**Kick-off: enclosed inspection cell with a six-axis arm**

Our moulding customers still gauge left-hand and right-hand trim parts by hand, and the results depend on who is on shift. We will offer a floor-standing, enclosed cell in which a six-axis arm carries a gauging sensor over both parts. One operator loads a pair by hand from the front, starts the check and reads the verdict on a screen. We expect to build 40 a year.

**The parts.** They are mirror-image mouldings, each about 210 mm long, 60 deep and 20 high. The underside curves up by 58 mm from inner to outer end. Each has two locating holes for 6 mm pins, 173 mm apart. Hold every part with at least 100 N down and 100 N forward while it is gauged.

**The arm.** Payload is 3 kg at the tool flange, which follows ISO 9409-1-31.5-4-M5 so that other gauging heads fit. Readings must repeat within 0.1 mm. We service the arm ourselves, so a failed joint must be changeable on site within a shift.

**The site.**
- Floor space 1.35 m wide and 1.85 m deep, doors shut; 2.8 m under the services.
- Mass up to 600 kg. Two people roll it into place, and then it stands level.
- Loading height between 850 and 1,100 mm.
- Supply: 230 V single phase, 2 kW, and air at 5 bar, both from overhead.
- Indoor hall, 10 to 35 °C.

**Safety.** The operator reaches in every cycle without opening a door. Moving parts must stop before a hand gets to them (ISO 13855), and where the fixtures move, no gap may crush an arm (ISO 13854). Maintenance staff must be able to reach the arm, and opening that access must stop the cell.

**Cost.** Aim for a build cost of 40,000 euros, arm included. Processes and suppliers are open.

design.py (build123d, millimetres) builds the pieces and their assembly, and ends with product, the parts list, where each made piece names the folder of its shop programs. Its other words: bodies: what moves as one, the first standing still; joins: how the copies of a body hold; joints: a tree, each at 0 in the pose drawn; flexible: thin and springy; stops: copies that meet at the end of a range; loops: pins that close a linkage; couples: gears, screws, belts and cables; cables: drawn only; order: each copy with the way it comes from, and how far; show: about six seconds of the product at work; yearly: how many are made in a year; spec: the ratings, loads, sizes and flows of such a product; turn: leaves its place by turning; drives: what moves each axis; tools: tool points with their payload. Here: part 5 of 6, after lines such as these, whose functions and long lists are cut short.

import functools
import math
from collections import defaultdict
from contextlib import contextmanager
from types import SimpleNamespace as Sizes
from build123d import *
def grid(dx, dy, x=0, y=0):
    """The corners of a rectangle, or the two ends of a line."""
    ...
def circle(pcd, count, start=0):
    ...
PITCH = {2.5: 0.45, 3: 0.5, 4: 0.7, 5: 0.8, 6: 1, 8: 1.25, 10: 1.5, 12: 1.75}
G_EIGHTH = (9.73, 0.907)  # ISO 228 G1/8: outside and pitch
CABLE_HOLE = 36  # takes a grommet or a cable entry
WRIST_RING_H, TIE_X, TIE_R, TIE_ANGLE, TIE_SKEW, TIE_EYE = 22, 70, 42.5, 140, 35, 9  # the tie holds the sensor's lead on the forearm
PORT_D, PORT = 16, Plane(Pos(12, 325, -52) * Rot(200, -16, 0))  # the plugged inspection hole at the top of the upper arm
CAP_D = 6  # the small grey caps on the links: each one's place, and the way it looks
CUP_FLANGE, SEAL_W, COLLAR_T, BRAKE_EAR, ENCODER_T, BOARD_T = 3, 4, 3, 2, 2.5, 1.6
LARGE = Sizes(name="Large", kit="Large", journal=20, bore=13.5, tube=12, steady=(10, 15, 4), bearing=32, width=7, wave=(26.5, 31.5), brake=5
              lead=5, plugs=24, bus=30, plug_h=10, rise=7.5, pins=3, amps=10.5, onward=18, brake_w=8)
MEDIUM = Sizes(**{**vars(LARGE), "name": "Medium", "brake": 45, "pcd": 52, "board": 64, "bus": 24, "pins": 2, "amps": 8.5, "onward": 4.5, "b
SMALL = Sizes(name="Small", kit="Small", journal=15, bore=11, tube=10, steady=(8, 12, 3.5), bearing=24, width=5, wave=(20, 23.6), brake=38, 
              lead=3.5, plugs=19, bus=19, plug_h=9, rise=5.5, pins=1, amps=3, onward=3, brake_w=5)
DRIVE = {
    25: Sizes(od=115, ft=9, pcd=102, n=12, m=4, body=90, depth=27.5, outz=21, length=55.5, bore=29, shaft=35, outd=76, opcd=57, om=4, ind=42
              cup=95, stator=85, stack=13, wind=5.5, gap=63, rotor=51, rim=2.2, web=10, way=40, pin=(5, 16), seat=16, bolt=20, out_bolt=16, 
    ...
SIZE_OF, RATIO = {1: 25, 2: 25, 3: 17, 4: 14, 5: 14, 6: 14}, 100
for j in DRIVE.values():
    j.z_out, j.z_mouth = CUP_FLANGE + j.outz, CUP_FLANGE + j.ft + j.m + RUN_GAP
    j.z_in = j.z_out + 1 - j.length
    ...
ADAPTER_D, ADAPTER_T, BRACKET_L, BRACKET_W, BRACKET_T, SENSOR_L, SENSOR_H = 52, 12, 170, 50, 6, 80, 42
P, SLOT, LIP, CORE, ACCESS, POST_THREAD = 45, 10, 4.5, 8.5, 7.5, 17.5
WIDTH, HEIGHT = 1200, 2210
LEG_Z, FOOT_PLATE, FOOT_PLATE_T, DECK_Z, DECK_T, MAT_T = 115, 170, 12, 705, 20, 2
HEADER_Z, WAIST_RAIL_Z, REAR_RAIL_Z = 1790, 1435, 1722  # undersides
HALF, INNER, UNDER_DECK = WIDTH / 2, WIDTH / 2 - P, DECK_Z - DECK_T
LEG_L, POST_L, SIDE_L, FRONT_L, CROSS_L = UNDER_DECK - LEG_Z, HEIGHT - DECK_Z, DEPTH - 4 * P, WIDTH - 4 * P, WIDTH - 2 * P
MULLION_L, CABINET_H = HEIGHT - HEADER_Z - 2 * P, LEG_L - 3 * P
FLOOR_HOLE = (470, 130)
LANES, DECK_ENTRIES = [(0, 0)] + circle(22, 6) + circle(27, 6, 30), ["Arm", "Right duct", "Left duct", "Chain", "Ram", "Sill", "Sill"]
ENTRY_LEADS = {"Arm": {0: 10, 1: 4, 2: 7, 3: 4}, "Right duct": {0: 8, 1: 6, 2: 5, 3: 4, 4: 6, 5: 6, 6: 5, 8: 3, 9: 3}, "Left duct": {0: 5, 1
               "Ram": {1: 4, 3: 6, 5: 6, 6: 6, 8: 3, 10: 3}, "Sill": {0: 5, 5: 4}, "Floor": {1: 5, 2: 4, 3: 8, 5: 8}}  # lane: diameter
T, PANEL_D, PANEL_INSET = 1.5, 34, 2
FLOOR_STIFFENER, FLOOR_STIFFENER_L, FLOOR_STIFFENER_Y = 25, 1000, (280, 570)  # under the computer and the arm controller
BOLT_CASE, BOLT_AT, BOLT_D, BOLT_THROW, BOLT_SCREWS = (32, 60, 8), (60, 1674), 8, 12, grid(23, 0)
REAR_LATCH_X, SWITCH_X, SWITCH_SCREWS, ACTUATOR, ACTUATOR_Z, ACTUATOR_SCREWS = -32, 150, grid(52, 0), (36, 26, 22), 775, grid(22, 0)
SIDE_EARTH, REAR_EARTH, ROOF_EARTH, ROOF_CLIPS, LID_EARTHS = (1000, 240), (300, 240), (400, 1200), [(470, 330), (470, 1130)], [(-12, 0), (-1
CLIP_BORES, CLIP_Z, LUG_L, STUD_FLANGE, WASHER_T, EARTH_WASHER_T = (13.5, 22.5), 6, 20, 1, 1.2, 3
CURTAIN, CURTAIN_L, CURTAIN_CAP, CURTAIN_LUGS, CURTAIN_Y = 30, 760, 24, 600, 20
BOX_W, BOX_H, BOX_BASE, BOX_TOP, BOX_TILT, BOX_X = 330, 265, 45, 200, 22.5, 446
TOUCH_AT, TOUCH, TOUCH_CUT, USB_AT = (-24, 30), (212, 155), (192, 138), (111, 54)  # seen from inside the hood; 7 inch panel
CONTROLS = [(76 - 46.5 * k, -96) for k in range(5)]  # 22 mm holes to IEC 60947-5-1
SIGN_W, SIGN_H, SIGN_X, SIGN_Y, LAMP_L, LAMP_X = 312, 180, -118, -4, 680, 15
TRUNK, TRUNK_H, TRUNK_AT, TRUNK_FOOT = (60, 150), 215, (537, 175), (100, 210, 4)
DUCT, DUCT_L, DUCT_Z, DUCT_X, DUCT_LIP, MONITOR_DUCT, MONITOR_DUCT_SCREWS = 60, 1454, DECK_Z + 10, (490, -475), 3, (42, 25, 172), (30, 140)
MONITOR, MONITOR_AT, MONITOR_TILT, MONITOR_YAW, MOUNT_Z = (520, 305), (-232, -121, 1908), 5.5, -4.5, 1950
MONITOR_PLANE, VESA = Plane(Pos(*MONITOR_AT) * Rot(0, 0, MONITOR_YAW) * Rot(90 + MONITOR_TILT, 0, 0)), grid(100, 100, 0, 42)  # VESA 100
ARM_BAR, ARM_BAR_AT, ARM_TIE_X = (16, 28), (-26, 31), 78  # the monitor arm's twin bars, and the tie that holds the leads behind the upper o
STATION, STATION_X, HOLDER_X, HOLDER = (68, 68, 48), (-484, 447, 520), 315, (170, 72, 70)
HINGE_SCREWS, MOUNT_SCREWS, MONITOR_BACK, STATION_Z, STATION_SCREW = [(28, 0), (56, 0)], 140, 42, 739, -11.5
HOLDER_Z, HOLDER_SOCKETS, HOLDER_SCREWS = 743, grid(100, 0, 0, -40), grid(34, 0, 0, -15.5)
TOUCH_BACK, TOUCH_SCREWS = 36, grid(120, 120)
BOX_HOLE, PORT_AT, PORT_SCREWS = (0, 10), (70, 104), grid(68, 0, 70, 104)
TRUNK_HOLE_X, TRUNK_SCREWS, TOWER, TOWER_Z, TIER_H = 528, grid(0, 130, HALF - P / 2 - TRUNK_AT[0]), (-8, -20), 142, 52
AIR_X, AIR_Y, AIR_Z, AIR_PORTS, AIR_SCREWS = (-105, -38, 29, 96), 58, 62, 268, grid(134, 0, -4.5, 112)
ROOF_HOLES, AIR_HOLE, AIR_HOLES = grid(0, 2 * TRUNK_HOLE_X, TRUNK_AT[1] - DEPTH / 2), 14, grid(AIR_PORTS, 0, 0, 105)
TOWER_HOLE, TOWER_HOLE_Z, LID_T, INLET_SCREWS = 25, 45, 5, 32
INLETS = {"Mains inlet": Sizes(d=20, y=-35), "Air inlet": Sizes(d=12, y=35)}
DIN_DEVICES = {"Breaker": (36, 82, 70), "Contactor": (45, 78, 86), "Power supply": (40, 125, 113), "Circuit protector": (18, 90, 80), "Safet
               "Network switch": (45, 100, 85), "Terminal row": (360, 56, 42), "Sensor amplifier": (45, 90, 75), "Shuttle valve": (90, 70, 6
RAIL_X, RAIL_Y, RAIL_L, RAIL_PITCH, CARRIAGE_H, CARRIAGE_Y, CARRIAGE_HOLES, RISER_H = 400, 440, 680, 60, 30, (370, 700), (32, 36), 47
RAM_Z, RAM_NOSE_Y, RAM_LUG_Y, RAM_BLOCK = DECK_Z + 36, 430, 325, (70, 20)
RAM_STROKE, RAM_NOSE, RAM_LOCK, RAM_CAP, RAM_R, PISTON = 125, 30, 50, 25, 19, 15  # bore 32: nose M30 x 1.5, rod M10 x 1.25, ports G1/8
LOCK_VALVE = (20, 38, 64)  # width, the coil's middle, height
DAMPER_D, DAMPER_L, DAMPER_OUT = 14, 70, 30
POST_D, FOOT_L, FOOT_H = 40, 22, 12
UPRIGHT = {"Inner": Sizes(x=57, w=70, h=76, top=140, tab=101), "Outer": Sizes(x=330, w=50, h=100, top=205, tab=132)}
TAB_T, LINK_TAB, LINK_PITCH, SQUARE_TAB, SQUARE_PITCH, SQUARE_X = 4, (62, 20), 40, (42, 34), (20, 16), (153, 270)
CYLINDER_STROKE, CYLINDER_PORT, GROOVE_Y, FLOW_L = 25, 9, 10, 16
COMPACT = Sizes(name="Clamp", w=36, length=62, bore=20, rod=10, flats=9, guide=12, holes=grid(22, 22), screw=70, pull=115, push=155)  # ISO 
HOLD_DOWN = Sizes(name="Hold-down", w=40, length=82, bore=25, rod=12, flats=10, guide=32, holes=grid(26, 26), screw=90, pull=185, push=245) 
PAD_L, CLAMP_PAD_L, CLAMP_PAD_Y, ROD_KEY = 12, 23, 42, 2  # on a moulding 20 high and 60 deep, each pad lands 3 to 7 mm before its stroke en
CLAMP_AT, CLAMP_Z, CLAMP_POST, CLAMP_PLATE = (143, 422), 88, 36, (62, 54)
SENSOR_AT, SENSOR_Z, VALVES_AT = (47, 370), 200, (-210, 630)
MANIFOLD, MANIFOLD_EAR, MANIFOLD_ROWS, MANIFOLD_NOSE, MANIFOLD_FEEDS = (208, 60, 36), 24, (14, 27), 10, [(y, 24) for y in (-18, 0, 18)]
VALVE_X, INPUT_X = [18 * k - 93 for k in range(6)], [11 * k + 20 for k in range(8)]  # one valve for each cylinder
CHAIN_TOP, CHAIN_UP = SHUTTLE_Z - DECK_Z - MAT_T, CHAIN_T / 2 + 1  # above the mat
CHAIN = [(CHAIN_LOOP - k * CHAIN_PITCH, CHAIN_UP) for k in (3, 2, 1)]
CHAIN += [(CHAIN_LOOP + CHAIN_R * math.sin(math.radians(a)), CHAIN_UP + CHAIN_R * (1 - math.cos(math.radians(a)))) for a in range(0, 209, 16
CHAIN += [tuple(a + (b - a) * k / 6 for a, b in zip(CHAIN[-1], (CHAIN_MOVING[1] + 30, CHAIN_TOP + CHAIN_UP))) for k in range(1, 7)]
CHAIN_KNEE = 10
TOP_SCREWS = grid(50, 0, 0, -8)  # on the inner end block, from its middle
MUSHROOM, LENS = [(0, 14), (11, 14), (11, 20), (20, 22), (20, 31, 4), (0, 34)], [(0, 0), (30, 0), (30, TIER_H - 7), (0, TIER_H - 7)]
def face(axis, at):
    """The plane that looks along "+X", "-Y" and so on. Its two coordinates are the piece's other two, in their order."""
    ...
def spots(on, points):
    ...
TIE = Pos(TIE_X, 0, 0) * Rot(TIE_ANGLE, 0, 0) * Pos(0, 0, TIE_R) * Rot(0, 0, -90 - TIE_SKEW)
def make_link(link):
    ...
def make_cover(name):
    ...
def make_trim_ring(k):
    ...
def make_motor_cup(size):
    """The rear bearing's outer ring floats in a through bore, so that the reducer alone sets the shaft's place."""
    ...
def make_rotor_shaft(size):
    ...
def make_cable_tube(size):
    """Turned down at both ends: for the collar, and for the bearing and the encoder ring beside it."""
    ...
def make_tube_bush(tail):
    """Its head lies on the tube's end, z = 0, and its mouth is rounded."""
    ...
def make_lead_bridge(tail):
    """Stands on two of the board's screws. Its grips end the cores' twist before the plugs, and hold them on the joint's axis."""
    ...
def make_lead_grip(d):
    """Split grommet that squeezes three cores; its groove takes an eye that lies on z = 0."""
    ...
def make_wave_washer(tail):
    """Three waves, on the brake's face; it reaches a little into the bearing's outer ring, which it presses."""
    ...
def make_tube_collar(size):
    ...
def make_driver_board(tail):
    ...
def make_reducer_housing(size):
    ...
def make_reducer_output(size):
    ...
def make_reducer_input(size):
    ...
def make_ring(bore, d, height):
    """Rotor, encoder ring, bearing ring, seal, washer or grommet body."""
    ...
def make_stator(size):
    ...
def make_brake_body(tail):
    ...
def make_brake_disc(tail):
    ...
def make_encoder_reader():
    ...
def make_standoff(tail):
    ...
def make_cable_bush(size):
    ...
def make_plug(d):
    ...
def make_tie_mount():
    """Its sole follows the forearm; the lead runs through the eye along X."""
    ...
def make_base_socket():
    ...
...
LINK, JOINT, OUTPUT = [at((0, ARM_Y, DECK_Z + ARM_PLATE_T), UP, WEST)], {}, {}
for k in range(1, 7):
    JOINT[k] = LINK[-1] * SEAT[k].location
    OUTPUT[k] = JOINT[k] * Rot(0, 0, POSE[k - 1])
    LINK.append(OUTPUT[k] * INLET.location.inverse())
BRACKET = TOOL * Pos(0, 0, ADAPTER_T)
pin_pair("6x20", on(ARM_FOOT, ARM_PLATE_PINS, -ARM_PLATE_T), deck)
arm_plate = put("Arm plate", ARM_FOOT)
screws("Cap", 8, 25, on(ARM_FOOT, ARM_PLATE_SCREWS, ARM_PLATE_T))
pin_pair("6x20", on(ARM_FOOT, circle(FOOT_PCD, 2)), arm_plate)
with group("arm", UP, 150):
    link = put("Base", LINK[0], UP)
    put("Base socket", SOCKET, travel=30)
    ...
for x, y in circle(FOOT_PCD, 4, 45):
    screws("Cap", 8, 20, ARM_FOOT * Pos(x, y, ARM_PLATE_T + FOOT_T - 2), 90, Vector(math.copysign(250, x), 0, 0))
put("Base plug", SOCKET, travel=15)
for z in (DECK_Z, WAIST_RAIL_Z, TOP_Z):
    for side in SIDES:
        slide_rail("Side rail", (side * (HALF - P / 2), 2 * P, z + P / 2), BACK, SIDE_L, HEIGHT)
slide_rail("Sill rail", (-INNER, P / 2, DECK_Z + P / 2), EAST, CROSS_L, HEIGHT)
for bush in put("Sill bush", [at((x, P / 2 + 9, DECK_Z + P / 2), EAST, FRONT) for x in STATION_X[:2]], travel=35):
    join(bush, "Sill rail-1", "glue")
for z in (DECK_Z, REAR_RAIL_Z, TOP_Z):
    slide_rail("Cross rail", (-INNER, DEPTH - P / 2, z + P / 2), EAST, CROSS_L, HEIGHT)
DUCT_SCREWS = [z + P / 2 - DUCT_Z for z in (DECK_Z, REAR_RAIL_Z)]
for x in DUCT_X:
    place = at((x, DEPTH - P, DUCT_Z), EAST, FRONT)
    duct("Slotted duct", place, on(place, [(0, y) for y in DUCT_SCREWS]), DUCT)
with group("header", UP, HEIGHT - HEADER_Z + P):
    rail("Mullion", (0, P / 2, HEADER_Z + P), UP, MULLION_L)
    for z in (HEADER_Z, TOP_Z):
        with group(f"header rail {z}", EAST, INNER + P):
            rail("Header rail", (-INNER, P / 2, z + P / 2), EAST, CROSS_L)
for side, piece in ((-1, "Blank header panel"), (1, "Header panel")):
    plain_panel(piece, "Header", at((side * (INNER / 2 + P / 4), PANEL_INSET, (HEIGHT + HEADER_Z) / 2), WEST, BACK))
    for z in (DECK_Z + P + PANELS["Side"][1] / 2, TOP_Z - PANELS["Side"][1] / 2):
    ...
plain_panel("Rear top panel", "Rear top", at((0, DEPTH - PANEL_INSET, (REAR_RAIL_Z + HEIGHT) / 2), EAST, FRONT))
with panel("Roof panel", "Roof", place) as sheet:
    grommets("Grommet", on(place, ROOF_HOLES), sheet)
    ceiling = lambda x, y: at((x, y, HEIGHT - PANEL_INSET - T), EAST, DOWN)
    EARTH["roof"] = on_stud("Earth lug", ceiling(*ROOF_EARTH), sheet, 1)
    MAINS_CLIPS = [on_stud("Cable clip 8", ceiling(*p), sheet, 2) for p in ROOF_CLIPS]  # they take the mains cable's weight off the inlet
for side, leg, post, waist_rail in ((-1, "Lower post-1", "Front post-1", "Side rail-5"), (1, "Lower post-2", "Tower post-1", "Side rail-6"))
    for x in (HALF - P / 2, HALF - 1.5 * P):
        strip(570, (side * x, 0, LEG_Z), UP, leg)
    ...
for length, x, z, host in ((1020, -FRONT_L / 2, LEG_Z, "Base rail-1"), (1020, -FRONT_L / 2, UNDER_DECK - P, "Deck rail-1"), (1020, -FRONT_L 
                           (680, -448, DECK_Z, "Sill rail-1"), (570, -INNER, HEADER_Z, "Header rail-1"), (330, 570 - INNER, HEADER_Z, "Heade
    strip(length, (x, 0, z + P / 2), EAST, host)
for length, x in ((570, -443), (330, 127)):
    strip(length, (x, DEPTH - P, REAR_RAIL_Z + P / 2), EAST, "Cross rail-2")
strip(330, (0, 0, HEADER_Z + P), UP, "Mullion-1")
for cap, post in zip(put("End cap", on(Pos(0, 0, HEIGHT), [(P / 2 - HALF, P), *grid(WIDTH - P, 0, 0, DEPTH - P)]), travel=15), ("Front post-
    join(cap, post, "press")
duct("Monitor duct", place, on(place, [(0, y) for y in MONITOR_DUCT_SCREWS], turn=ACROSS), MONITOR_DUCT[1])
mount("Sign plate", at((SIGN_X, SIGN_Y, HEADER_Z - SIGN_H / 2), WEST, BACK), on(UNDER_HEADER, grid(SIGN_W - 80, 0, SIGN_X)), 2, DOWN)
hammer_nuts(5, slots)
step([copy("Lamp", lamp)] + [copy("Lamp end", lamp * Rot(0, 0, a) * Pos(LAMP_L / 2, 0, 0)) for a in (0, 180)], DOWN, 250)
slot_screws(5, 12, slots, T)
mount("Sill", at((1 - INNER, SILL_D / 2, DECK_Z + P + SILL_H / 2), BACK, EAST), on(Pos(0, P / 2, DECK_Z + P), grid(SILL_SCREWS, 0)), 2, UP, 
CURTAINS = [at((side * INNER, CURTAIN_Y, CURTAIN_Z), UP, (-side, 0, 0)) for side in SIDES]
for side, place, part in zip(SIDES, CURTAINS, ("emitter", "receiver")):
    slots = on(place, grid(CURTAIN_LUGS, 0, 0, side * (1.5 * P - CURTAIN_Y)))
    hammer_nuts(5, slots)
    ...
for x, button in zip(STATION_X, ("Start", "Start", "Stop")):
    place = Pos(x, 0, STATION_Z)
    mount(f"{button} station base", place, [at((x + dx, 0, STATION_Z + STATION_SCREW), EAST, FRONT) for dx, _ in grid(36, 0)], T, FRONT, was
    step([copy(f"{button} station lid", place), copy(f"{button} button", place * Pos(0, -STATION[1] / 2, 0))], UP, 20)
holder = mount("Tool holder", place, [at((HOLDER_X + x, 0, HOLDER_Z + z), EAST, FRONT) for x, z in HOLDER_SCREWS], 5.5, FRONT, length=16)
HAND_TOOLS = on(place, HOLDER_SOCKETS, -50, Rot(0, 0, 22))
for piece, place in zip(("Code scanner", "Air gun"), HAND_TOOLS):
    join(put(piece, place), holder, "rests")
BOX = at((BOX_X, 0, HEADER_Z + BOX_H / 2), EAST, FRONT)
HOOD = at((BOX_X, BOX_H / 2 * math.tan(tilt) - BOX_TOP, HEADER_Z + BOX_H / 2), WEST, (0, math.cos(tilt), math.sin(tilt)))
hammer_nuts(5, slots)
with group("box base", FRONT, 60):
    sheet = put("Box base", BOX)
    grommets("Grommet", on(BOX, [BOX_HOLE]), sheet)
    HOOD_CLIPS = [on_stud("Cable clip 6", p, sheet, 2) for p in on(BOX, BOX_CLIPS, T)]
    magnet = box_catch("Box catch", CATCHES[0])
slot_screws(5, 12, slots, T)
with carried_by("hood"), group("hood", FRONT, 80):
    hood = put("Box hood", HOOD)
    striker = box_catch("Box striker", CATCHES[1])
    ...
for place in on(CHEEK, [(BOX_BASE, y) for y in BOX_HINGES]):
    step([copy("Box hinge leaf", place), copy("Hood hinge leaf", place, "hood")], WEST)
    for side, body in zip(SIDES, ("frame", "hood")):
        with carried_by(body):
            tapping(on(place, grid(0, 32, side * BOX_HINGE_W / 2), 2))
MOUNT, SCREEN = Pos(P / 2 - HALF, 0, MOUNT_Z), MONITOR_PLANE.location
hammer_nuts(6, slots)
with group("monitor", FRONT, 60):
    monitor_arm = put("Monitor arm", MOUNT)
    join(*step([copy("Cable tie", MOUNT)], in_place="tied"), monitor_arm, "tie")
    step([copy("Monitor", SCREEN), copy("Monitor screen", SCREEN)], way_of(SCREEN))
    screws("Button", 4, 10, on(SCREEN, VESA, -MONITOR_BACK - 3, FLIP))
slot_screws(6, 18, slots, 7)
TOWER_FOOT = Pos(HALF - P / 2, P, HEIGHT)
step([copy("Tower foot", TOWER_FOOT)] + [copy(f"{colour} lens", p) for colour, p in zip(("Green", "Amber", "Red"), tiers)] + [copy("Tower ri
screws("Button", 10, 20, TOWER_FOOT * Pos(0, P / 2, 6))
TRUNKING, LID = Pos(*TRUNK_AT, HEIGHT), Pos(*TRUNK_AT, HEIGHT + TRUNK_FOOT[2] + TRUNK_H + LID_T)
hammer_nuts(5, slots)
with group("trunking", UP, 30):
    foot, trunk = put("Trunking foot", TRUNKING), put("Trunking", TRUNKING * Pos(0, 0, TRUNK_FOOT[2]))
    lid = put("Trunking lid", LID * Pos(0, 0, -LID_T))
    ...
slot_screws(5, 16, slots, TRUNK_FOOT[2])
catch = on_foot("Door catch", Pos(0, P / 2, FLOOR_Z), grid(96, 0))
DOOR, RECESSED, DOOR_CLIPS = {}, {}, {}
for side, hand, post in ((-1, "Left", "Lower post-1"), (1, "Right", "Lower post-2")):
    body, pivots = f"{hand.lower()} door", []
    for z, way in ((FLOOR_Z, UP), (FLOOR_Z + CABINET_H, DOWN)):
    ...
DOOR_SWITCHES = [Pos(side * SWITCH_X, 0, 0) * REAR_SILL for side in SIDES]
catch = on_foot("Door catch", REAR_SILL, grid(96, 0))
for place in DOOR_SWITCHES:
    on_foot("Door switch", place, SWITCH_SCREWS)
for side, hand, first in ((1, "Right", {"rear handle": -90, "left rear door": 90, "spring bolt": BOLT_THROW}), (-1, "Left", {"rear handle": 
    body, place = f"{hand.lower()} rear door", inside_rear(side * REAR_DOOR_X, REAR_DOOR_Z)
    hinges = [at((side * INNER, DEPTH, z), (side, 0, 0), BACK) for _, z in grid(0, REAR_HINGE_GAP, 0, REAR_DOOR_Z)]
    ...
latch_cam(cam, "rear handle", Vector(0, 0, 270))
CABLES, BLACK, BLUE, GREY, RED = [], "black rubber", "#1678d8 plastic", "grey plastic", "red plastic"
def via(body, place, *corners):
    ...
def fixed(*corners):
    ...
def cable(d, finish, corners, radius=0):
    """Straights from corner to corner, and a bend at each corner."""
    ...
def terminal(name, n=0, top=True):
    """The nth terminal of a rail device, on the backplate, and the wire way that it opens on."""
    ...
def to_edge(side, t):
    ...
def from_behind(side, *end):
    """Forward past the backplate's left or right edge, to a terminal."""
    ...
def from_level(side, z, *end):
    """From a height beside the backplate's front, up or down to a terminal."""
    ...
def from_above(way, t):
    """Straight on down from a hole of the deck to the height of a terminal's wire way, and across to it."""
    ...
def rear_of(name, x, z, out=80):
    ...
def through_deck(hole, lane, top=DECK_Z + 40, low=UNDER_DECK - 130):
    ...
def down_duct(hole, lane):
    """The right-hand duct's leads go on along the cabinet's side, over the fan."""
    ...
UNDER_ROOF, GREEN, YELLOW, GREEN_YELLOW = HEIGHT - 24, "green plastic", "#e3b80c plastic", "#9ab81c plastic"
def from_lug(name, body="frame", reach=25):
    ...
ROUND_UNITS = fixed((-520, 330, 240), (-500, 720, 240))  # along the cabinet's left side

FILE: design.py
for n, (side, way) in enumerate(((-1, from_lug("floor")), (-1, from_lug("frame") + fixed((-275, 700, 540))), (-1, from_lug("left door", "left door") + fixed((-460, 120, 330)) + ROUND_UNITS),
                                 (-1, from_lug(-1, reach=60)), (1, from_lug(1, reach=60) + fixed((500, 1000, 240))), (1, from_lug("rear")), (1, from_lug("roof", reach=40) + down_duct(1, 9)))):
    cable(3, GREEN_YELLOW, way + from_behind(side, "terminals", 15 + n, False))
cable(3, GREEN_YELLOW, from_lug("right door", "right door") + fixed((460, 120, 330)) + from_level(1, 300, "terminals", 22, False))


def past_hinge(side, n):
    """From a door's recess down beside its hinge, through the clip there, and in a bight that is slack with the door wide open to the one on the floor."""
    x = CLIP_BORES[n]
    return (via(f"{'left' if side < 0 else 'right'} door", DOOR_CLIPS[side], *((x, side * y, z) for y, z in ((150, 130), (90, CLIP_Z), (-150, CLIP_Z), (-185, 85))))
            + via("frame", FLOOR_CLIPS[side], (x, side * -70, CLIP_Z), (x, side * 60, CLIP_Z)))


# ---- Down the trunking, under the roof and down the right-hand duct
TRUNK_MOUTH = lambda dx: fixed((TRUNK_AT[0] + 5 + dx, TRUNK_AT[1] - 115, HEIGHT + TRUNK_FOOT[2] + TOWER_HOLE_Z), (TRUNK_HOLE_X + dx, TRUNK_AT[1] - 8, HEIGHT + TRUNK_FOOT[2] + TOWER_HOLE_Z))
under_roof = lambda dx, dy: fixed((TRUNK_HOLE_X + dx, TRUNK_AT[1] + dy, UNDER_ROOF))
down_trunking = lambda name, dx, dy: via("frame", LID, (0, INLETS[name].y, -20), (0, INLETS[name].y, -55)) + fixed((TRUNK_HOLE_X + dx, TRUNK_AT[1] + dy, HEIGHT + 90)) + under_roof(dx, dy)
cable(8, GREY, down_trunking("Mains inlet", -5, 1) + [p for clip in MAINS_CLIPS for p in via("frame", clip, (CLIP_BORES[1], 30, CLIP_Z), (CLIP_BORES[1], -30, CLIP_Z))]
      + down_duct(1, 0) + fixed((560, 440, 230), (556, 310, 200)) + past_hinge(1, 0)[::-1] + via("right door", RECESSED[1], (0, 12, -100), (0, 12, -60)))
cable(8, GREY, via("right door", RECESSED[1], (0, -12, -60), (0, -12, -120)) + past_hinge(1, 1) + from_level(1, 220, "breaker", 1))
cable(3, GREEN_YELLOW, from_lug("entry", reach=12) + via("frame", LID, (20, 0, -40), (7, INLETS["Mains inlet"].y, -40), (7, INLETS["Mains inlet"].y, -20)), 9)
cable(3, GREEN_YELLOW, from_lug("trunking", reach=12) + via("frame", LID, (20, LID_EARTHS[1][1], -80)) + fixed((TRUNK_HOLE_X + 10, TRUNK_AT[1] - 3, HEIGHT + 70)) + under_roof(10, -3)
      + down_duct(1, 8) + from_behind(1, "terminals", 23, False), 9)
cable(6, BLUE, down_trunking("Air inlet", 5, 5) + down_duct(1, 1)[:-1] + ROUND_UNITS[::-1] + past_hinge(-1, 0)[::-1]
      + via("left door", RECESSED[-1], (-AIR_PORTS / 2, 105, -60), (-AIR_PORTS / 2, 105, AIR_Z - 14), (AIR_X[0] - 12, AIR_Y + 22, AIR_Z - 14)), 18)
cable(6, BLUE, via("left door", RECESSED[-1], *((AIR_PORTS / 2, y, z) for y, z in ((AIR_Y + T + 22.5, AIR_Z + T), (105, AIR_Z + T), (105, -60)))) + past_hinge(-1, 1)
      + fixed((-530, 320, 220), (-510, 730, 220)) + from_behind(-1, "valves", 0, False), 18)
cable(5, BLACK, via("frame", TOWER_FOOT, (TOWER[0] - 13, TOWER[1], 20), (TOWER[0] - 45, TOWER[1], 24)) + TRUNK_MOUTH(-3) + under_roof(-3, -8) + down_duct(1, 2) + from_behind(1, "logic", 12), 30)
cable(4, GREEN, via("frame", TOWER_FOOT, (TOWER[0], TOWER[1] + 13, 14), (TOWER[0], TOWER[1] + 30, 30)) + TRUNK_MOUTH(4) + under_roof(4, -8) + down_duct(1, 3) + from_behind(1, "terminals", 29), 30)


def from_hood(n, start, z):
    """From a part on the hood down beside its hinge, through a clip there, and out through the box's back. Those in the clip further from the hinge have a bight under the box's top."""
    clip, x, (u, v) = HOOD_CLIPS[n // 2], CLIP_BORES[n % 2], grid(14, 14, *BOX_HOLE)[n]
    bight = {2: [(32, 58, 85), (28, 110, 85)], 3: [(70, 110, 55)]}.get(n, [])
    return (via("hood", HOOD, (*start, z), (*start, z + 22)) + via("hood", BOX, *bight) + via("hood", clip, (x, 95, 65)) + via("frame", clip, (x, 50, CLIP_Z), (x, -45, CLIP_Z))
            + via("frame", BOX, (u - 60 + 15 * (n // 2), v - 50, 38), (u, v, 38), (u, v, -120)) + fixed((BOX_X + u, 420, UNDER_ROOF)))


cable(6, GREY, from_hood(0, TOUCH_AT, TOUCH_BACK) + down_duct(1, 4) + from_behind(1, "switch", 2))
cable(6, BLACK, from_hood(1, CONTROLS[2], T + 45) + down_duct(1, 5) + from_behind(1, "logic", 9))
cable(6, BLUE, from_hood(2, (TOUCH_AT[0] + 30, TOUCH_AT[1]), TOUCH_BACK) + down_duct(2, 3) + from_behind(-1, "terminals", 9))
cable(6, YELLOW, from_hood(3, CONTROLS[4], T + 45) + down_duct(2, 5) + from_behind(-1, "stop relay", 1, False))
cable(4, BLACK, via("hood", HOOD, (*USB_AT, 13), (*USB_AT, 60), (TOUCH_AT[0] + 70, TOUCH_AT[1], 60), (TOUCH_AT[0] + 70, TOUCH_AT[1], TOUCH_BACK)))
for a, b in zip(CONTROLS, CONTROLS[1:-1]):
    cable(2, BLUE, via("hood", HOOD, *((x + dx, y + 10, T + z) for (x, y), dx, z in ((a, -8, 45), (a, -8, 58), (b, 8, 58), (b, 8, 45)))))
cable(5, BLACK, via("frame", Pos(LAMP_X + LAMP_L / 2 + 22, P / 2, HEADER_Z), (0, 0, -42), (48, 0, -50), (48, 40, -8), (30, 90, 100)) + fixed((430, 420, UNDER_ROOF))
      + down_duct(1, 6) + from_behind(1, "logic", 7), 25)

# ---- The monitor's leads: along its arm, up the post's duct and over the roof to the left-hand duct
for lane, z, end in ((0, 6, rear_of("Computer", -60, 300)[::-1]), (1, -6, from_behind(-1, "terminals", 33, False))):
    cable(5, BLACK, via("frame", SCREEN, (-190, 42 + z, -25), (-225, 42 + z, -25))
          + via("frame", MOUNT, (140, -40, z - 3), (150, -10, z + 2), (112, -15.4, ARM_BAR_AT[1] + z), (36 - z, -15.4, ARM_BAR_AT[1] + z), (-2 * z, -13, 80))
          + fixed((P / 2 - HALF - 2 * z, -13, HEIGHT + 22), (-TRUNK_HOLE_X + z, TRUNK_AT[1], HEIGHT + 22), (-TRUNK_HOLE_X + z, TRUNK_AT[1], UNDER_ROOF)) + down_duct(2, lane) + end, 16)

# ---- Light curtain, stations and hand tools
for side, hole, place, x in zip(SIDES, (6, 5), CURTAINS, STATION_X):
    way = via("frame", place, (-CURTAIN_L / 2 - 12, side * 16, 16), (-CURTAIN_L / 2 - 12, side * 60, 16)) + through_deck(hole, 0, DECK_Z + 85)
    cable(5, BLACK, way + from_level(-1, 555, "terminals", 10) if side < 0 else from_above(way, terminal("curtain relay", 4)), 15)
    way = fixed((x, -6.5, DECK_Z + P / 2), (x, 55, DECK_Z + P / 2)) + through_deck(hole, 5, DECK_Z + P / 2)
    cable(4, BLACK, from_above(way, terminal("two-hand relay", 1 + side)))
for side, place, lane, end in zip(SIDES, DOOR_SWITCHES, (3, 1), ((3, False), (2, True))):
    cable(4, BLACK, via("frame", place, (0, 18, 20), (0, 50, 20)) + fixed((side * SWITCH_X, 1270, DECK_Z + 6), (side * 40, 1150, DECK_Z + 6))
          + through_deck(0, lane, DECK_Z + 45) + from_behind(-1, "stop relay", *end))


def under_frame(lane):
    """Under the base rail and up through the cabinet's floor."""
    x, y = (a + b for a, b in zip(FLOOR_HOLE, LANES[lane]))
    return fixed((x - 10, -25, LEG_Z - 35), (x, y, LEG_Z - 35), (x, y, FLOOR_Z + 70))


cable(5, BLACK, fixed((STATION_X[2], -30, STATION_Z - STATION[2]), (STATION_X[2], -30, 620), (540, -14, 320), (505, -30, 150)) + under_frame(1) + from_level(1, 300, "stop relay", 1), 40)
cable(4, BLACK, via("frame", HAND_TOOLS[0], (0, -136, 40), (0, -165, 25)) + fixed((505, -75, 445), (500, -45, 230)) + under_frame(2) + fixed((565, 300, 250), (555, 480, 250)) + rear_of("Computer", 80, 120)[::-1], 60)
cable(6, BLUE, via("frame", HAND_TOOLS[1], (0, -124, -14), (0, -150, -45)) + fixed((470, -110, 560)), 60)
cable(8, BLACK, fixed((470, -110, 560), (497, -68, 450), (515, -40, 260)) + under_frame(3) + to_edge(1, terminal("valves", 4, False))[::-1], 60)
cable(8, BLACK, fixed((HOLDER_X - 24, -50, HOLDER_Z - HOLDER[2]), (HOLDER_X - 4, -72, 640), (455, -80, 413), (510, -50, 325)) + under_frame(5) + to_edge(1, terminal("terminals", 25))[::-1], 60)

# ---- The sensor's lead: a loop under the flange, a bight to the forearm, then down behind the arm
# Behind the base it lies in a service loop, which lets the stretched arm turn waist and forearm to their ends
cable(7, BLACK, via("flange", BRACKET, (BRACKET_L - SENSOR_L - 14, 0, BRACKET_T + 18), (45, 0, BRACKET_T + 18))
      + via("flange", BRACKET, (-35, -4, 12), (-35, -8, 82), (35, -12, 82), (35, -16, 16), (-60, -22, 16)) + via("forearm", Location(), (60, 735, 1120), (165, 790, 1150), (130, 815, 1255))
      + via("forearm", LINK[4] * TIE, (-28, 0, TIE_EYE), (28, 0, TIE_EYE))
      + via("elbow housing", Location(), (-5, 880, 1340), (20, 900, 1385), (100, 905, 1310), (75, 990, 1230)) + via("turret", Location(), (120, 1040, 1100))
      + fixed((60, 1130, 900), (135, 1180, 830), (145, 1290, 800), (25, 1280, DECK_Z + 90)) + through_deck(0, 2, DECK_Z + 90) + from_behind(-1, "amplifier", 1), 70)

# ---- Shuttle and fixtures
for lane, fitting, flow in zip((5, 3), RAM_FITTINGS, RAM_FLOWS):
    x, y, z = point(GEAR.inverse() * flow, 0, 0, FLOW_L)
    cable(6, BLUE, from_above(via("frame", fitting, (0, 0, FLOW_L), (0, 0, FLOW_L + 22)) + through_deck(4, lane, RAM_Z), Sizes(x=x, y=y, z=z, way=1)), 18)
cable(6, BLUE, from_above(via("frame", LOCK_PORT, (0, 0, LOCK_VALVE[2]), (0, 0, LOCK_VALVE[2] + 25)) + through_deck(4, 6, RAM_Z), terminal("valves", 2, False)), 18)
cable(4, YELLOW, from_above(via("frame", LOCK_PORT, (LOCK_VALVE[0], 0, LOCK_VALVE[1]), (LOCK_VALVE[0] + 12, 0, LOCK_VALVE[1])) + through_deck(4, 1, RAM_Z + 20), terminal("two-hand relay", 2, False)))
for n, place in enumerate(RAM_SWITCHES):
    cable(3, BLACK, from_above(via("frame", place, (RAM_R + 6, 0, 0), (RAM_R + 20, 0, 0)) + through_deck(4, (8, 10)[n], RAM_Z + 8), terminal("logic", 3 + n)))
MANIFOLD_AT, MANIFOLD_FRONT = BED * Pos(*VALVES_AT), -MANIFOLD[1] / 2 - MANIFOLD_NOSE
for lane, (y, z), finish, end in zip((4, 0, 1), MANIFOLD_FEEDS, (BLUE, YELLOW, GREY), (("valves", 3, False), ("two-hand relay", 1, False), ("logic", 5, False))):  # air, coil supply, IO-Link
    x, feed = LANES[lane][0], -MANIFOLD[0] / 2 - MANIFOLD_NOSE
    cable(6, finish, (through_deck(3, lane, DECK_Z + 26) + from_behind(-1, *end))[::-1]
          + via("lower run", CHAIN_AT, *((x, *p) for p in CHAIN[3:CHAIN_KNEE])) + via("upper run", CHAIN_AT, *((x, *p) for p in CHAIN[CHAIN_KNEE + 1:-6] + CHAIN[-2:-1]))
          + via("shuttle", CHAIN_AT, (x, *CHAIN[-1]), (x, 725, CHAIN_TOP + CHAIN_UP))
          + via("shuttle", MANIFOLD_AT, (x - RAIL_X - VALVES_AT[0], 55, z), (x - RAIL_X - VALVES_AT[0], y, z), (feed, y, z)), 20)


def to_manifold(start, x, row, y, z):
    """Down from a point to the fixture plate, across it at y and z, and into a port on the manifold's front."""
    u, _, top = point(MANIFOLD_AT.inverse() * Pos(start), 0, 0, 0)
    u = u if abs(u - x) > 30 else x
    return via("shuttle", MANIFOLD_AT, (u, y, max(top - 30, z + 40)), *dict.fromkeys([(u, y, z), (x, y, z)]), (x, MANIFOLD_FRONT - 12, MANIFOLD_ROWS[row]), (x, MANIFOLD_FRONT, MANIFOLD_ROWS[row]))


for k, (valves, switches) in enumerate(RODS.values()):  # two tubes to each valve, and two leads to the manifold's inputs
    for d, colours, places, start, rise, x in ((4, (BLACK, BLUE), valves, FLOW_L, 12, VALVE_X[k]), (2.5, (GREY, GREY), switches, 3.5, 7, INPUT_X[k])):
        for n, place in enumerate(places):
            way = via("shuttle", place, (0, 0, start), (0, 0, 50 - 12 * n))
            cable(d, colours[n], way + to_manifold(way[-1][1], x, n, -80 - 4 * (2 * k + n), rise + 4 * k + 6 * n), 4 * d)
for side, port in zip(SIDES, INPUT_X[-2:]):
    x, y = side * SENSOR_AT[0], SENSOR_AT[1] - 16
    cable(3, BLACK, via("shuttle", BED, (x, y, SENSOR_Z - 17), (x, y, SENSOR_Z - 35), (side * 8, y, SENSOR_Z - 45), (side * 8, y, 8), (side * 8, VALVES_AT[1] - 65 - side * 3, 8))
          + via("shuttle", MANIFOLD_AT, (port, -65 - side * 3, MANIFOLD_ROWS[0]), (port, MANIFOLD_FRONT, MANIFOLD_ROWS[0])))


# ======== Pieces ========
PROFILE, CREAM = ("aluminium 6063-T6", "anodised aluminium"), ("steel DC01", "#dcd6bf paint")
ALUMINIUM, ORANGE, WHITE, NEST = "aluminium 6061-T6", "#f9a000 paint", "#ececf0 paint", "#14161f plastic"
CHAIN_NAME = "cable drag chain 48 x 24 that bends both ways, radius 100, with end brackets"
CASTOR, LATCH = "levelling castor with M12 stem, 250 kg", "key-locking cabinet L-handle with friction spring, quarter turn"
RAM_NAME = f"round air cylinder 32 x {RAM_STROKE} with spring-applied rod lock 600 N, 35 ms, and two magnetic switches 24 V"
CLAMP_NAME = "compact air cylinder ISO 21287 20 x 25, non-rotating rod extended by 8, inside thread M6, with two magnetic switches 24 V"
HOLD_DOWN_NAME = "linear clamp air cylinder 25 x 25 with guided rod, for arms to 60 long, inside thread M6, with two magnetic switches 24 V"
ARM_PLUG = "keyed circular connector, flange socket and plug, 48 V 32 A and bus"
CURTAIN_NAME = lambda part: f"safety light curtain {part}, type 4, 24 V, 14 mm resolution, 12 ms, 805 high with no blind zone"
BOX_HINGE = "surface hinge 50 x 36"
REAR_HINGE_NAME, SPRING_BOLT = "surface hinge 60 x 72 for 45 profiles, 180 degrees", f"spring bolt {BOLT_D} mm, throw {BOLT_THROW}, with its spring in the case"
REAR_LATCH = "key-locking L-handle with friction spring, quarter turn, short spindle"
TOUCH_NAME, MONITOR_NAME, TOWER_NAME = "touch panel 7 inch, 24 V 8 W", "monitor 22 inch, 230 V 20 W", "signal tower, three colours, 24 V 4 W"
AIR_NAME, ISOLATOR = "air service unit G1/4: filter, regulator with gauge, mist separator, lockable valve", "isolator handle, red on yellow, 22 mm"
STATIONS = {"Start": "palm button station 24 V 2 A", "Stop": "emergency stop station, two channels, 24 V 2 A"}
MOTORS = {25: ("frameless servo motor kit 85 x 13, 48 V 9.2 A, 1.4 N m", 333, 120), 17: ("frameless servo motor kit 60 x 10, 48 V 5.5 A, 0.5 N m", 140, 54),
          14: ("frameless servo motor kit 50 x 8, 48 V 3.4 A, 0.25 N m", 84, 33)}
BRAKES = {"Large": ("slim spring-applied brake 1.3 N m, 24 V 8 W, bore 20", 170), "Medium": ("slim spring-applied brake 0.6 N m, 24 V 7 W, bore 20", 110),
          "Small": ("slim spring-applied brake 0.3 N m, 24 V 5 W, bore 15", 65)}
ON_RAIL = {"Breaker": ("residual current circuit breaker with overload trip, 2 poles, 230 V 10 A, 30 mA, IP2X", "white plastic", "PA6 V0", 220), "Contactor": ("safety contactor with mirror contact, 230 V 12 A, coil 24 V, IP2X", "dark grey plastic", "PA6 V0", 480),
           "Power supply": ("rail power supply 230 V to 24 V 120 W", "aluminium", "aluminium", 600), "Safety relay": ("safety relay 24 V, two channels, for stop button, light curtain or two-hand control, opens in 10 ms, with delayed contacts and monitored reset", "#e3b80c plastic", "PA6 V0", 330),
           "Circuit protector": ("electronic circuit protector, four channels, 24 V 2 A each", "light grey plastic", "PA6 V0", 120),
           "Logic controller": ("programmable controller 24 V, 24 inputs, 16 outputs, one IO-Link port", "dark grey plastic", "ABS V0", 550), "Network switch": ("network switch, 8 ports, 24 V", "#33353c paint", "steel", 400),
           "Terminal row": ("row of rail terminal blocks with earth terminals, 24 A, IP2X", "grey plastic", "PA6 V0", 520),
           "Sensor amplifier": ("amplifier for the laser gauging sensor, 24 V 5 W, Ethernet", "dark grey plastic", "PC V0", 250),
           "Shuttle valve": ("valve island on a rail foot: soft-start and dump valve, pressure switch, 5/3 valve with pressurised centre, 24 V 3 W", "#d8d8d2 paint", "aluminium", 640)}


def made(folder, material, finish, **words):
    return {"folder": folder, "material": material, "finish": finish, **words}


def bought(name, finish, material, grams, tapped=None):
    return {"bought": name, "finish": finish, "material": material, "grams": grams, **({"threads": tapped} if tapped else {})}


def threads(surface, points, m, depth, male=False, pitch=None):
    return [{"male": male, "d": m, "pitch": pitch or PITCH[m], "from": point(p, 0, 0, 0), "to": point(p, 0, 0, -depth)} for p in spots(surface, points)]


def reducer(size, part):
    j = DRIVE[size]
    grams = {25: (1000, 400, 200), 17: (490, 190, 120), 14: (340, 136, 74)}[size][part]
    tapped = [None, threads(Plane.XY.offset(j.z_out), circle(j.opcd, j.n), j.om, 8), threads(face("-Z", j.z_in), circle(j.ipcd, 4, 45), j.im, 5.6)][part]
    return bought(f"{j.series} lightweight hollow-shaft strain wave reducer size {size} with crossed roller bearing, {RATIO} to 1, {j.rated} N m", ("grey steel", "bright steel", "bright steel")[part], "alloy steel" if part else "aluminium round a steel spline", grams, tapped)


def standoff(tail):
    length = tail.brake_l + 8 - BRAKE_EAR
    return bought(f"hexagon standoff M{tail.m} x {length}, male and female", "nickel", "steel", 2, threads(Plane.XY, [(0, 0)], tail.m, 7, True) + threads(Plane.XY.offset(length), [(0, 0)], tail.m, 7))


def cable_entry(kind, grams):
    return bought(f"split membrane cable entry IP54 for a {CABLE_HOLE} mm hole, pierced for {len(ENTRY_LEADS[kind])} leads", "black rubber", "rubber EPDM", grams)


def control(name, finish):
    return bought(name, finish, "PA6", 20, threads(Plane.XY, [(0, 0)], 22, 14, True, 1.5))


def placed(piece, shape):
    return [shape.moved(place) for place in PLACES[piece]]


if __name__ == "__main__":
    assembly = Compound(children=[
        *placed("Lower post", make_lower_post()),  # Lower post
        *placed("Front post", make_upper_post(HEADER_Z)),  # Front post
        *placed("Tower post", make_upper_post(HEADER_Z, True)),  # Tower post
        *placed("Rear post", make_upper_post(REAR_RAIL_Z)),  # Rear post
        *placed("Base rail", make_profile(1, 1, FRONT_L)),  # Base rail
        *placed("Side rail", make_profile(1, 1, SIDE_L)),  # Side rail
        *placed("Cross rail", make_profile(1, 1, CROSS_L)),  # Cross rail
        *placed("Sill rail", make_sill_rail()),  # Sill rail
        *placed("Header rail", make_header_rail()),  # Header rail
        *placed("Mullion", make_profile(1, 1, MULLION_L)),  # Mullion
        *placed("Deck rail", make_profile(1, 2, FRONT_L)),  # Deck rail
        *placed("Deck bearer", make_profile(1, 2, CROSS_L)),  # Deck bearer
        *placed("Deck side rail", make_deck_side_rail()),  # Deck side rail
        *placed("Slot strip 170", make_slot_strip(170)),  # Slot strip 170
        *placed("Slot strip 330", make_slot_strip(330)),  # Slot strip 330
        *placed("Slot strip 570", make_slot_strip(570)),  # Slot strip 570
        *placed("Slot strip 680", make_slot_strip(680)),  # Slot strip 680
        *placed("Slot strip 1020", make_slot_strip(1020)),  # Slot strip 1020
        *placed("Slot strip 1110", make_slot_strip(1110)),  # Slot strip 1110
        *placed("Foot plate", make_foot_plate()),  # Foot plate
        *placed("Deck", make_deck()),  # Deck
        *placed("Mat", make_mat()),  # Mat
        *placed("Floor panel", make_floor_panel()),  # Floor panel
        *placed("Backplate", make_backplate()),  # Backplate
        *placed("Cabinet side panel", make_cabinet_side_panel()),  # Cabinet side panel
        *placed("Cabinet rear panel", make_panel("Cabinet rear")),  # Cabinet rear panel
        *placed("Header panel", make_header_panel()),  # Header panel
        *placed("Blank header panel", make_blank_header_panel()),  # Blank header panel
        *placed("Side panel", make_side_panel()),  # Side panel
        *placed("Left rear door", make_rear_door(-1)),  # Left rear door
        *placed("Right rear door", make_rear_door(1)),  # Right rear door
        *placed("Rear top panel", make_panel("Rear top")),  # Rear top panel
        *placed("Roof panel", make_roof_panel()),  # Roof panel
        *placed("Stiffener", make_stiffener()),  # Stiffener
        *placed("Floor stiffener", make_stiffener(FLOOR_STIFFENER_L, FLOOR_STIFFENER)),  # Floor stiffener
        *placed("Window pane", make_pane()),  # Window pane
        *placed("Left door", make_door(-1)),  # Left door
        *placed("Right door", make_door(1)),  # Right door
        *placed("Left recess", make_recess(-1)),  # Left recess
        *placed("Right recess", make_recess(1)),  # Right recess
        *placed("Hinge plate", make_hinge_plate()),  # Hinge plate
        *placed("Latch cam", make_latch_cam()),  # Latch cam
        *placed("Door keeper", make_keeper()),  # Door keeper
        *placed("Door tongue", make_door_tongue()),  # Door tongue
        *placed("Guard", make_guard()),  # Guard
        *placed("Sill", make_sill()),  # Sill
        *placed("Box base", make_box_base()),  # Box base
        *placed("Box hood", make_box_hood()),  # Box hood
        *placed("Sign plate", make_sign()),  # Sign plate
        *placed("Trunking", make_trunking()),  # Trunking
        *placed("Trunking foot", make_trunking_foot()),  # Trunking foot
        *placed("Trunking lid", make_trunking_lid()),  # Trunking lid
        *placed("Tool holder", make_holder()),  # Tool holder
        *placed("Arm plate", make_arm_plate()),  # Arm plate
        *placed("Base", make_link("Base")),  # Base
        *placed("Turret", make_link("Turret")),  # Turret
        *placed("Upper arm", make_link("Upper arm")),  # Upper arm
        *placed("Elbow", make_link("Elbow")),  # Elbow
        *placed("Forearm", make_link("Forearm")),  # Forearm
        *placed("Wrist", make_link("Wrist")),  # Wrist
        *placed("Turret cover", make_cover("Turret")),  # Turret cover
        *placed("Shoulder cover", make_cover("Shoulder")),  # Shoulder cover
        *placed("Upper elbow cover", make_cover("Upper elbow")),  # Upper elbow cover
        *placed("Elbow cover", make_cover("Elbow")),  # Elbow cover
        *placed("Forearm cover", make_cover("Forearm")),  # Forearm cover
        *placed("Wrist cover", make_cover("Wrist")),  # Wrist cover
        *placed("Trim ring 1", make_trim_ring(1)),  # Trim ring 1
        *placed("Trim ring 4", make_trim_ring(4)),  # Trim ring 4
        *placed("Trim ring 6", make_trim_ring(6)),  # Trim ring 6
        *placed("Trim ring 2", make_trim_ring(2)),  # Trim ring 2
        *placed("Trim ring 3", make_trim_ring(3)),  # Trim ring 3
        *placed("Trim ring 5", make_trim_ring(5)),  # Trim ring 5
        *placed("Motor cup 25", make_motor_cup(25)),  # Motor cup 25
        *placed("Motor cup 17", make_motor_cup(17)),  # Motor cup 17
        *placed("Motor cup 14", make_motor_cup(14)),  # Motor cup 14
        *placed("Rotor shaft 25", make_rotor_shaft(25)),  # Rotor shaft 25
        *placed("Rotor shaft 17", make_rotor_shaft(17)),  # Rotor shaft 17
        *placed("Rotor shaft 14", make_rotor_shaft(14)),  # Rotor shaft 14
        *placed("Cable tube 25", make_cable_tube(25)),  # Cable tube 25
        *placed("Cable tube 17", make_cable_tube(17)),  # Cable tube 17
        *placed("Cable tube 14", make_cable_tube(14)),  # Cable tube 14
        *placed("Tube collar 25", make_tube_collar(25)),  # Tube collar 25
        *placed("Tube collar 17", make_tube_collar(17)),  # Tube collar 17
        *placed("Tube collar 14", make_tube_collar(14)),  # Tube collar 14

        *placed("Large driver board", make_driver_board(LARGE)),  # Large driver board
        *placed("Medium driver board", make_driver_board(MEDIUM)),  # Medium driver board
        *placed("Small driver board", make_driver_board(SMALL)),  # Small driver board
        *placed("Large lead bridge", make_lead_bridge(LARGE)),  # Large lead bridge
        *placed("Medium lead bridge", make_lead_bridge(MEDIUM)),  # Medium lead bridge
        *placed("Small lead bridge", make_lead_bridge(SMALL)),  # Small lead bridge
        *placed("Output hub", make_output_hub()),  # Output hub
        *placed("Tool flange", make_tool_flange()),  # Tool flange
        *placed("Tool adapter", make_tool_adapter()),  # Tool adapter
        *placed("Tool bracket", make_tool_bracket()),  # Tool bracket
        *placed("Sensor cap", make_sensor_cap()),  # Sensor cap
        *placed("Riser", make_riser()),  # Riser
        *placed("Shuttle plate", make_shuttle_plate()),  # Shuttle plate
        *placed("Ram bracket", make_ram_bracket()),  # Ram bracket
        *placed("Ram lug", make_ram_lug()),  # Ram lug
        *placed("Stop block", make_ram_bracket(DAMPER_D)),  # Stop block
        *placed("Shuttle striker", make_ram_lug(False)),  # Shuttle striker
        *placed("Fixture guide", make_guide()),  # Fixture guide
        *placed("Fixture plate", make_fixture_plate()),  # Fixture plate
        *placed("Left nest", make_nest(-1)),  # Left nest
        *placed("Right nest", make_nest(1)),  # Right nest
        *placed("Left nest base", make_nest_base(-1)),  # Left nest base
        *placed("Right nest base", make_nest_base(1)),  # Right nest base
        *placed("Inner upright", make_upright("Inner")),  # Inner upright
        *placed("Outer upright", make_upright("Outer")),  # Outer upright
        *placed("Left inner end block", make_end_block("Inner")),  # Left inner end block
        *placed("Left outer end block", make_end_block("Outer")),  # Left outer end block
        *placed("Right inner end block", make_end_block("Inner")),  # Right inner end block
        *placed("Right outer end block", make_end_block("Outer")),  # Right outer end block
        *placed("Datum plate", make_datum_plate()),  # Datum plate
        *placed("Top plate", make_tab((UPRIGHT["Inner"].w, POST_D), TOP_SCREWS)),  # Top plate
        *placed("Link tab", make_tab(LINK_TAB, grid(LINK_PITCH, 0))),  # Link tab
        *placed("Square tab", make_tab(SQUARE_TAB, grid(*SQUARE_PITCH))),  # Square tab
        *placed("Clamp plate", make_tab(CLAMP_PLATE, grid(16, 0, 0, -10), 4)),  # Clamp plate
        *placed("Presser stand", make_presser_stand()),  # Presser stand
        *placed("Pusher stand", make_pusher_stand()),  # Pusher stand
        *placed("Clamp stand", make_clamp_stand()),  # Clamp stand
        *placed("Sensor stand", make_sensor_stand()),  # Sensor stand
        *placed("Presser arm", make_presser_arm()),  # Presser arm
        *placed("Clamp arm", make_clamp_arm()),  # Clamp arm
        *placed("Pad", make_pad(PAD_L)),  # Pad
        *placed("Clamp pad", make_pad(CLAMP_PAD_L)),  # Clamp pad
        *placed("Reducer 25 housing", make_reducer_housing(25)),  # Reducer 25 housing
        *placed("Reducer 17 housing", make_reducer_housing(17)),  # Reducer 17 housing
        *placed("Reducer 14 housing", make_reducer_housing(14)),  # Reducer 14 housing
        *placed("Reducer 25 output", make_reducer_output(25)),  # Reducer 25 output
        *placed("Reducer 17 output", make_reducer_output(17)),  # Reducer 17 output
        *placed("Reducer 14 output", make_reducer_output(14)),  # Reducer 14 output
        *placed("Reducer 25 input", make_reducer_input(25)),  # Reducer 25 input
        *placed("Reducer 17 input", make_reducer_input(17)),  # Reducer 17 input
        *placed("Reducer 14 input", make_reducer_input(14)),  # Reducer 14 input
        *placed("Stator 25", make_stator(25)),  # Stator 25
        *placed("Stator 17", make_stator(17)),  # Stator 17
        *placed("Stator 14", make_stator(14)),  # Stator 14
        *placed("Rotor 25", make_rotor(25)),  # Rotor 25
        *placed("Rotor 17", make_rotor(17)),  # Rotor 17
        *placed("Rotor 14", make_rotor(14)),  # Rotor 14
        *placed("Lip seal 25", make_ring(DRIVE[25].body, DRIVE[25].body + 8, SEAL_W)),  # Lip seal 25
        *placed("Lip seal 17", make_ring(DRIVE[17].body, DRIVE[17].body + 8, SEAL_W)),  # Lip seal 17
        *placed("Lip seal 14", make_ring(DRIVE[14].body, DRIVE[14].body + 8, SEAL_W)),  # Lip seal 14
        *placed("Large bearing inner", make_ring(20, 23.8, 7)),  # Large bearing inner
        *placed("Large bearing outer", make_ring(24.3, 32, 7)),  # Large bearing outer
        *placed("Small bearing inner", make_ring(15, 17.9, 5)),  # Small bearing inner
        *placed("Small bearing outer", make_ring(18.4, 24, 5)),  # Small bearing outer
        *placed("Large tube bearing inner", make_ring(10, 12.2, 4)),  # Large tube bearing inner
        *placed("Large tube bearing outer", make_ring(12.7, 15, 4)),  # Large tube bearing outer
        *placed("Small tube bearing inner", make_ring(8, 10, 3.5)),  # Small tube bearing inner
        *placed("Small tube bearing outer", make_ring(10.4, 12, 3.5)),  # Small tube bearing outer
        *placed("Large wave washer", make_wave_washer(LARGE)),  # Large wave washer
        *placed("Small wave washer", make_wave_washer(SMALL)),  # Small wave washer
        *placed("Large brake", make_brake_body(LARGE)),  # Large brake
        *placed("Medium brake", make_brake_body(MEDIUM)),  # Medium brake
        *placed("Small brake", make_brake_body(SMALL)),  # Small brake
        *placed("Large brake disc", make_brake_disc(LARGE)),  # Large brake disc
        *placed("Medium brake disc", make_brake_disc(MEDIUM)),  # Medium brake disc
        *placed("Small brake disc", make_brake_disc(SMALL)),  # Small brake disc
        *placed("Large standoff", make_standoff(LARGE)),  # Large standoff
        *placed("Small standoff", make_standoff(SMALL)),  # Small standoff
        *placed("Large motor encoder ring", make_ring(LARGE.journal, LARGE.ring, ENCODER_T)),  # Large motor encoder ring
        *placed("Small motor encoder ring", make_ring(SMALL.journal, SMALL.ring, ENCODER_T)),  # Small motor encoder ring
        *placed("Large output encoder ring", make_ring(LARGE.steady[0] + 0.05, LARGE.ring, ENCODER_T)),  # Large output encoder ring
        *placed("Small output encoder ring", make_ring(SMALL.steady[0] + 0.05, SMALL.ring, ENCODER_T)),  # Small output encoder ring
        *placed("Encoder reader", make_encoder_reader()),  # Encoder reader
        *placed("Base socket", make_base_socket()),  # Base socket
        *placed("Base plug", make_base_plug()),  # Base plug
        *placed("Sensor", make_sensor()),  # Sensor
        *placed("Sensor window", make_sensor_window()),  # Sensor window
        *placed("Castor body", make_castor_body()),  # Castor body
        *placed("Castor wheel", make_castor_wheel()),  # Castor wheel
        *placed("Castor foot", make_round([(0, FOOT_PLATE_T - LEG_Z), (27, FOOT_PLATE_T - LEG_Z, 3), (24, -84), (10, -82), (10, -76), (0, -76)])),  # Castor foot
        *placed("Castor nut", make_round([(0, -44), (30, -44), (32, -40), (32, -28), (30, -24), (0, -24)])),  # Castor nut
        *placed("End cap", make_end_cap()),  # End cap
        *placed("Computer", make_unit("Computer")),  # Computer
        *placed("Arm controller", make_unit("Arm controller")),  # Arm controller
        *placed("DIN rail", make_din_rail()),  # DIN rail
        *placed("Breaker", make_din_device(*DIN_DEVICES["Breaker"])),  # Breaker
        *placed("Contactor", make_din_device(*DIN_DEVICES["Contactor"])),  # Contactor
        *placed("Power supply", make_din_device(*DIN_DEVICES["Power supply"])),  # Power supply
        *placed("Safety relay", make_din_device(*DIN_DEVICES["Safety relay"])),  # Safety relay
        *placed("Circuit protector", make_din_device(*DIN_DEVICES["Circuit protector"])),  # Circuit protector
        *placed("Logic controller", make_din_device(*DIN_DEVICES["Logic controller"])),  # Logic controller
        *placed("Network switch", make_din_device(*DIN_DEVICES["Network switch"])),  # Network switch
        *placed("Terminal row", make_din_device(*DIN_DEVICES["Terminal row"])),  # Terminal row
        *placed("Sensor amplifier", make_din_device(*DIN_DEVICES["Sensor amplifier"])),  # Sensor amplifier
        *placed("Shuttle valve", make_shuttle_valve()),  # Shuttle valve
        *placed("Filter fan", make_fan()),  # Filter fan
        *placed("Guide rail", make_guide_rail()),  # Guide rail
        *placed("Carriage", make_carriage()),  # Carriage
        *placed("Ram barrel", make_ram_barrel()),  # Ram barrel
        *placed("Ram rod", make_ram_rod()),  # Ram rod
        *placed("Ram nut", make_nut(RAM_NOSE, 36, 8)),  # Ram nut
        *placed("Ram switch", make_ram_switch()),  # Ram switch
        *placed("Ram flow control", make_flow_control(G_EIGHTH[0], 12.5)),  # Ram flow control
        *placed("Ram fitting", make_ram_fitting()),  # Ram fitting
        *placed("Lock valve", make_lock_valve()),  # Lock valve
        *placed("Rod coupling", make_rod_coupling()),  # Rod coupling
        *placed("Shock absorber", make_damper()),  # Shock absorber
        *placed("Clamp cylinder", make_cylinder_body(COMPACT)),  # Clamp cylinder
        *placed("Clamp cylinder rod", make_cylinder_rod(COMPACT)),  # Clamp cylinder rod
        *placed("Clamp switch", make_slab(4, 20, 0, 3.5, 1)),  # Clamp switch
        *placed("Hold-down cylinder", make_cylinder_body(HOLD_DOWN)),  # Hold-down cylinder
        *placed("Hold-down cylinder rod", make_cylinder_rod(HOLD_DOWN)),  # Hold-down cylinder rod
        *placed("Hold-down switch", make_slab(4, 20, 0, 3.5, 1)),  # Hold-down switch
        *placed("Clamp flow control", make_flow_control(5, 9)),  # Clamp flow control
        *placed("Part sensor", make_part_sensor()),  # Part sensor
        *placed("Valve block", make_valve_block()),  # Valve block
        *placed("Chain fixed end", make_chain_fixed_end()),  # Chain fixed end
        *placed("Chain lower run", make_chain_run(CHAIN[:CHAIN_KNEE + 1], [CHAIN[CHAIN_KNEE]], CHAIN[:1])),  # Chain lower run
        *placed("Chain upper run", make_chain_run(CHAIN[CHAIN_KNEE:], CHAIN[-1:], [CHAIN[CHAIN_KNEE]])),  # Chain upper run
        *placed("Chain moving end", make_chain_moving_end()),  # Chain moving end
        *placed("Slotted duct", make_duct(DUCT, DUCT, DUCT_L, DUCT_SCREWS)),  # Slotted duct
        *placed("Monitor duct", make_duct(*MONITOR_DUCT, MONITOR_DUCT_SCREWS, False)),  # Monitor duct
        *placed("Slotted duct lid", make_duct_lid(DUCT, DUCT, DUCT_L)),  # Slotted duct lid
        *placed("Monitor duct lid", make_duct_lid(*MONITOR_DUCT, False)),  # Monitor duct lid
        *placed("Spring bolt case", make_bolt_case()),  # Spring bolt case
        *placed("Spring bolt", make_spring_bolt()),  # Spring bolt
        *placed("Post hinge leaf", make_rear_hinge(1)),  # Post hinge leaf
        *placed("Door hinge leaf", make_rear_hinge(-1)),  # Door hinge leaf
        *placed("Door switch", make_door_switch()),  # Door switch
        *placed("Switch actuator", make_switch_actuator()),  # Switch actuator
        *placed("Lamp", make_lamp()),  # Lamp
        *placed("Lamp end", make_lamp_end()),  # Lamp end
        *placed("Curtain emitter", make_curtain(-1)),  # Curtain emitter
        *placed("Curtain receiver", make_curtain(1)),  # Curtain receiver
        *placed("Curtain emitter cap", make_curtain_cap()),  # Curtain emitter cap
        *placed("Curtain receiver cap", make_curtain_cap()),  # Curtain receiver cap
        *placed("Start station base", make_station_base()),  # Start station base
        *placed("Stop station base", make_station_base()),  # Stop station base
        *placed("Start station lid", make_station_lid()),  # Start station lid
        *placed("Stop station lid", make_station_lid()),  # Stop station lid
        *placed("Start button", make_round(MUSHROOM)),  # Start button
        *placed("Stop button", make_round(MUSHROOM)),  # Stop button
        *placed("Code scanner", make_hand_tool((58, 60, 34), 52, 120, 32, 30)),  # Code scanner
        *placed("Air gun", make_hand_tool((42, 60, 48), 64, 108, 105, 28)),  # Air gun
        *placed("Touch panel", make_bezel(TOUCH, (160, 100), 6, TOUCH_BACK, (190, 136), TOUCH_SCREWS)),  # Touch panel
        *placed("Touch panel glass", make_slab(157, 97, 3, 5)),  # Touch panel glass
        *placed("Touch panel clamp", make_touch_clamp()),  # Touch panel clamp
        *placed("Legend plate", make_legend()),  # Legend plate
        *placed("Mode selector", make_control_head(True)),  # Mode selector
        *placed("Yellow button", make_control_head()),  # Yellow button
        *placed("Red button", make_control_head()),  # Red button
        *placed("White button", make_control_head()),  # White button
        *placed("USB socket", make_control_head()),  # USB socket
        *placed("Socket nut", make_ring(22, 28, 5)),  # Socket nut
        *placed("Tower grommet", make_grommet(TOWER_HOLE, 2)),  # Tower grommet
        *placed("Arm entry", make_cable_entry("Arm")),  # Arm entry
        *placed("Right duct entry", make_cable_entry("Right duct")),  # Right duct entry
        *placed("Left duct entry", make_cable_entry("Left duct")),  # Left duct entry
        *placed("Chain entry", make_cable_entry("Chain")),  # Chain entry
        *placed("Ram entry", make_cable_entry("Ram")),  # Ram entry
        *placed("Sill entry", make_cable_entry("Sill")),  # Sill entry
        *placed("Floor entry", make_cable_entry("Floor", T)),  # Floor entry
        *placed("Sill bush", make_ring(4.5, ACCESS - 0.1, 18)),  # Sill bush
        *placed("Cable bush", make_cable_bush(14)),  # Cable bush
        *placed("Large tube bush", make_tube_bush(LARGE)),  # Large tube bush
        *placed("Small tube bush", make_tube_bush(SMALL)),  # Small tube bush
        *placed("Lead grip 2.1", make_lead_grip(2.1)),  # Lead grip 2.1
        *placed("Lead grip 1.8", make_lead_grip(1.8)),  # Lead grip 1.8
        *placed("Lead grip 1.5", make_lead_grip(1.5)),  # Lead grip 1.5
        *placed("Tie mount", make_tie_mount()),  # Tie mount
        *placed("Blanking plug", make_plug(PORT_D)),  # Blanking plug
        *placed("Link cap", make_plug(CAP_D)),  # Link cap
        *placed("Cable clip 6", make_cable_clip(6)),  # Cable clip 6
        *placed("Cable clip 8", make_cable_clip(8)),  # Cable clip 8
        *placed("Earth lug", make_earth_lug()),  # Earth lug
        *placed("Weld stud", make_round([(0, -STUD_FLANGE), (11, -STUD_FLANGE), (11, 0), (2.5, 0), (2.5, 10), (0, 10)])),  # Weld stud
        *placed("Mains inlet", make_inlet(INLETS["Mains inlet"].d)),  # Mains inlet
        *placed("Air inlet", make_inlet(INLETS["Air inlet"].d)),  # Air inlet
        *placed("Grommet", make_grommet(CABLE_HOLE)),  # Grommet
        *placed("Air line grommet", make_grommet(AIR_HOLE)),  # Air line grommet
        *placed("Contact block", make_contact_block(30, 40, 45)),  # Contact block
        *placed("Port cover", make_port_cover()),  # Port cover
        *placed("Box hinge leaf", make_box_hinge(-1)),  # Box hinge leaf
        *placed("Hood hinge leaf", make_box_hinge(1)),  # Hood hinge leaf
        *placed("Box catch", make_box_catch()),  # Box catch
        *placed("Box striker", make_box_catch()),  # Box striker
        *placed("Monitor arm", make_monitor_arm()),  # Monitor arm
        *placed("Cable tie", make_arm_tie()),  # Cable tie
        *placed("Monitor", make_bezel(MONITOR, (498, 276), 14, MONITOR_BACK, (380, 230), VESA)),  # Monitor
        *placed("Monitor screen", make_slab(495, 273, 11, 13)),  # Monitor screen
        *placed("Tower foot", make_tower_foot()),  # Tower foot
        *placed("Green lens", make_round(LENS)),  # Green lens
        *placed("Amber lens", make_round(LENS)),  # Amber lens
        *placed("Red lens", make_round(LENS)),  # Red lens
        *placed("Tower ring", make_round([(0, TIER_H - 7), (30.5, TIER_H - 7), (30.5, TIER_H), (0, TIER_H)])),  # Tower ring
        *placed("Door catch", make_door_catch()),  # Door catch
        *placed("Pivot washer", make_ring(6.1, 12, 1)),  # Pivot washer
        *placed("Pivot screw", make_pivot_screw()),  # Pivot screw
        *placed("Air unit", make_air_body()),  # Air unit
        *placed("Air regulator cap", make_air_regulator()),  # Air regulator cap
        *placed("Air regulator knob", make_air_knob()),  # Air regulator knob
        *placed("Air valve knob", make_air_valve_knob()),  # Air valve knob
        *placed("Air gauge", make_round([(0, 0), (21, 0), (21, 17), (17, 17), (17, 14), (0, 14)])),  # Air gauge
        *placed("Air gauge dial", make_round([(0, 14), (17, 14), (17, 15), (0, 15)])),  # Air gauge dial
        *placed("Air silencer", make_round([(0, 0), (7, 0), (7, 8), (5, 24), (0, 24)])),  # Air silencer
        *placed("Air elbow", make_air_elbow()),  # Air elbow
        *placed("Air bowl catch", make_slab(16, 22, 0, 5, 2)),  # Air bowl catch
        *placed("Air knob", make_round([(0, 0), (8, 0), (8, 10), (6, 18, 2), (0, 18)])),  # Air knob
        *placed("Isolator plate", make_isolator_front()),  # Isolator plate
        *placed("Isolator knob", make_isolator_knob()),  # Isolator knob
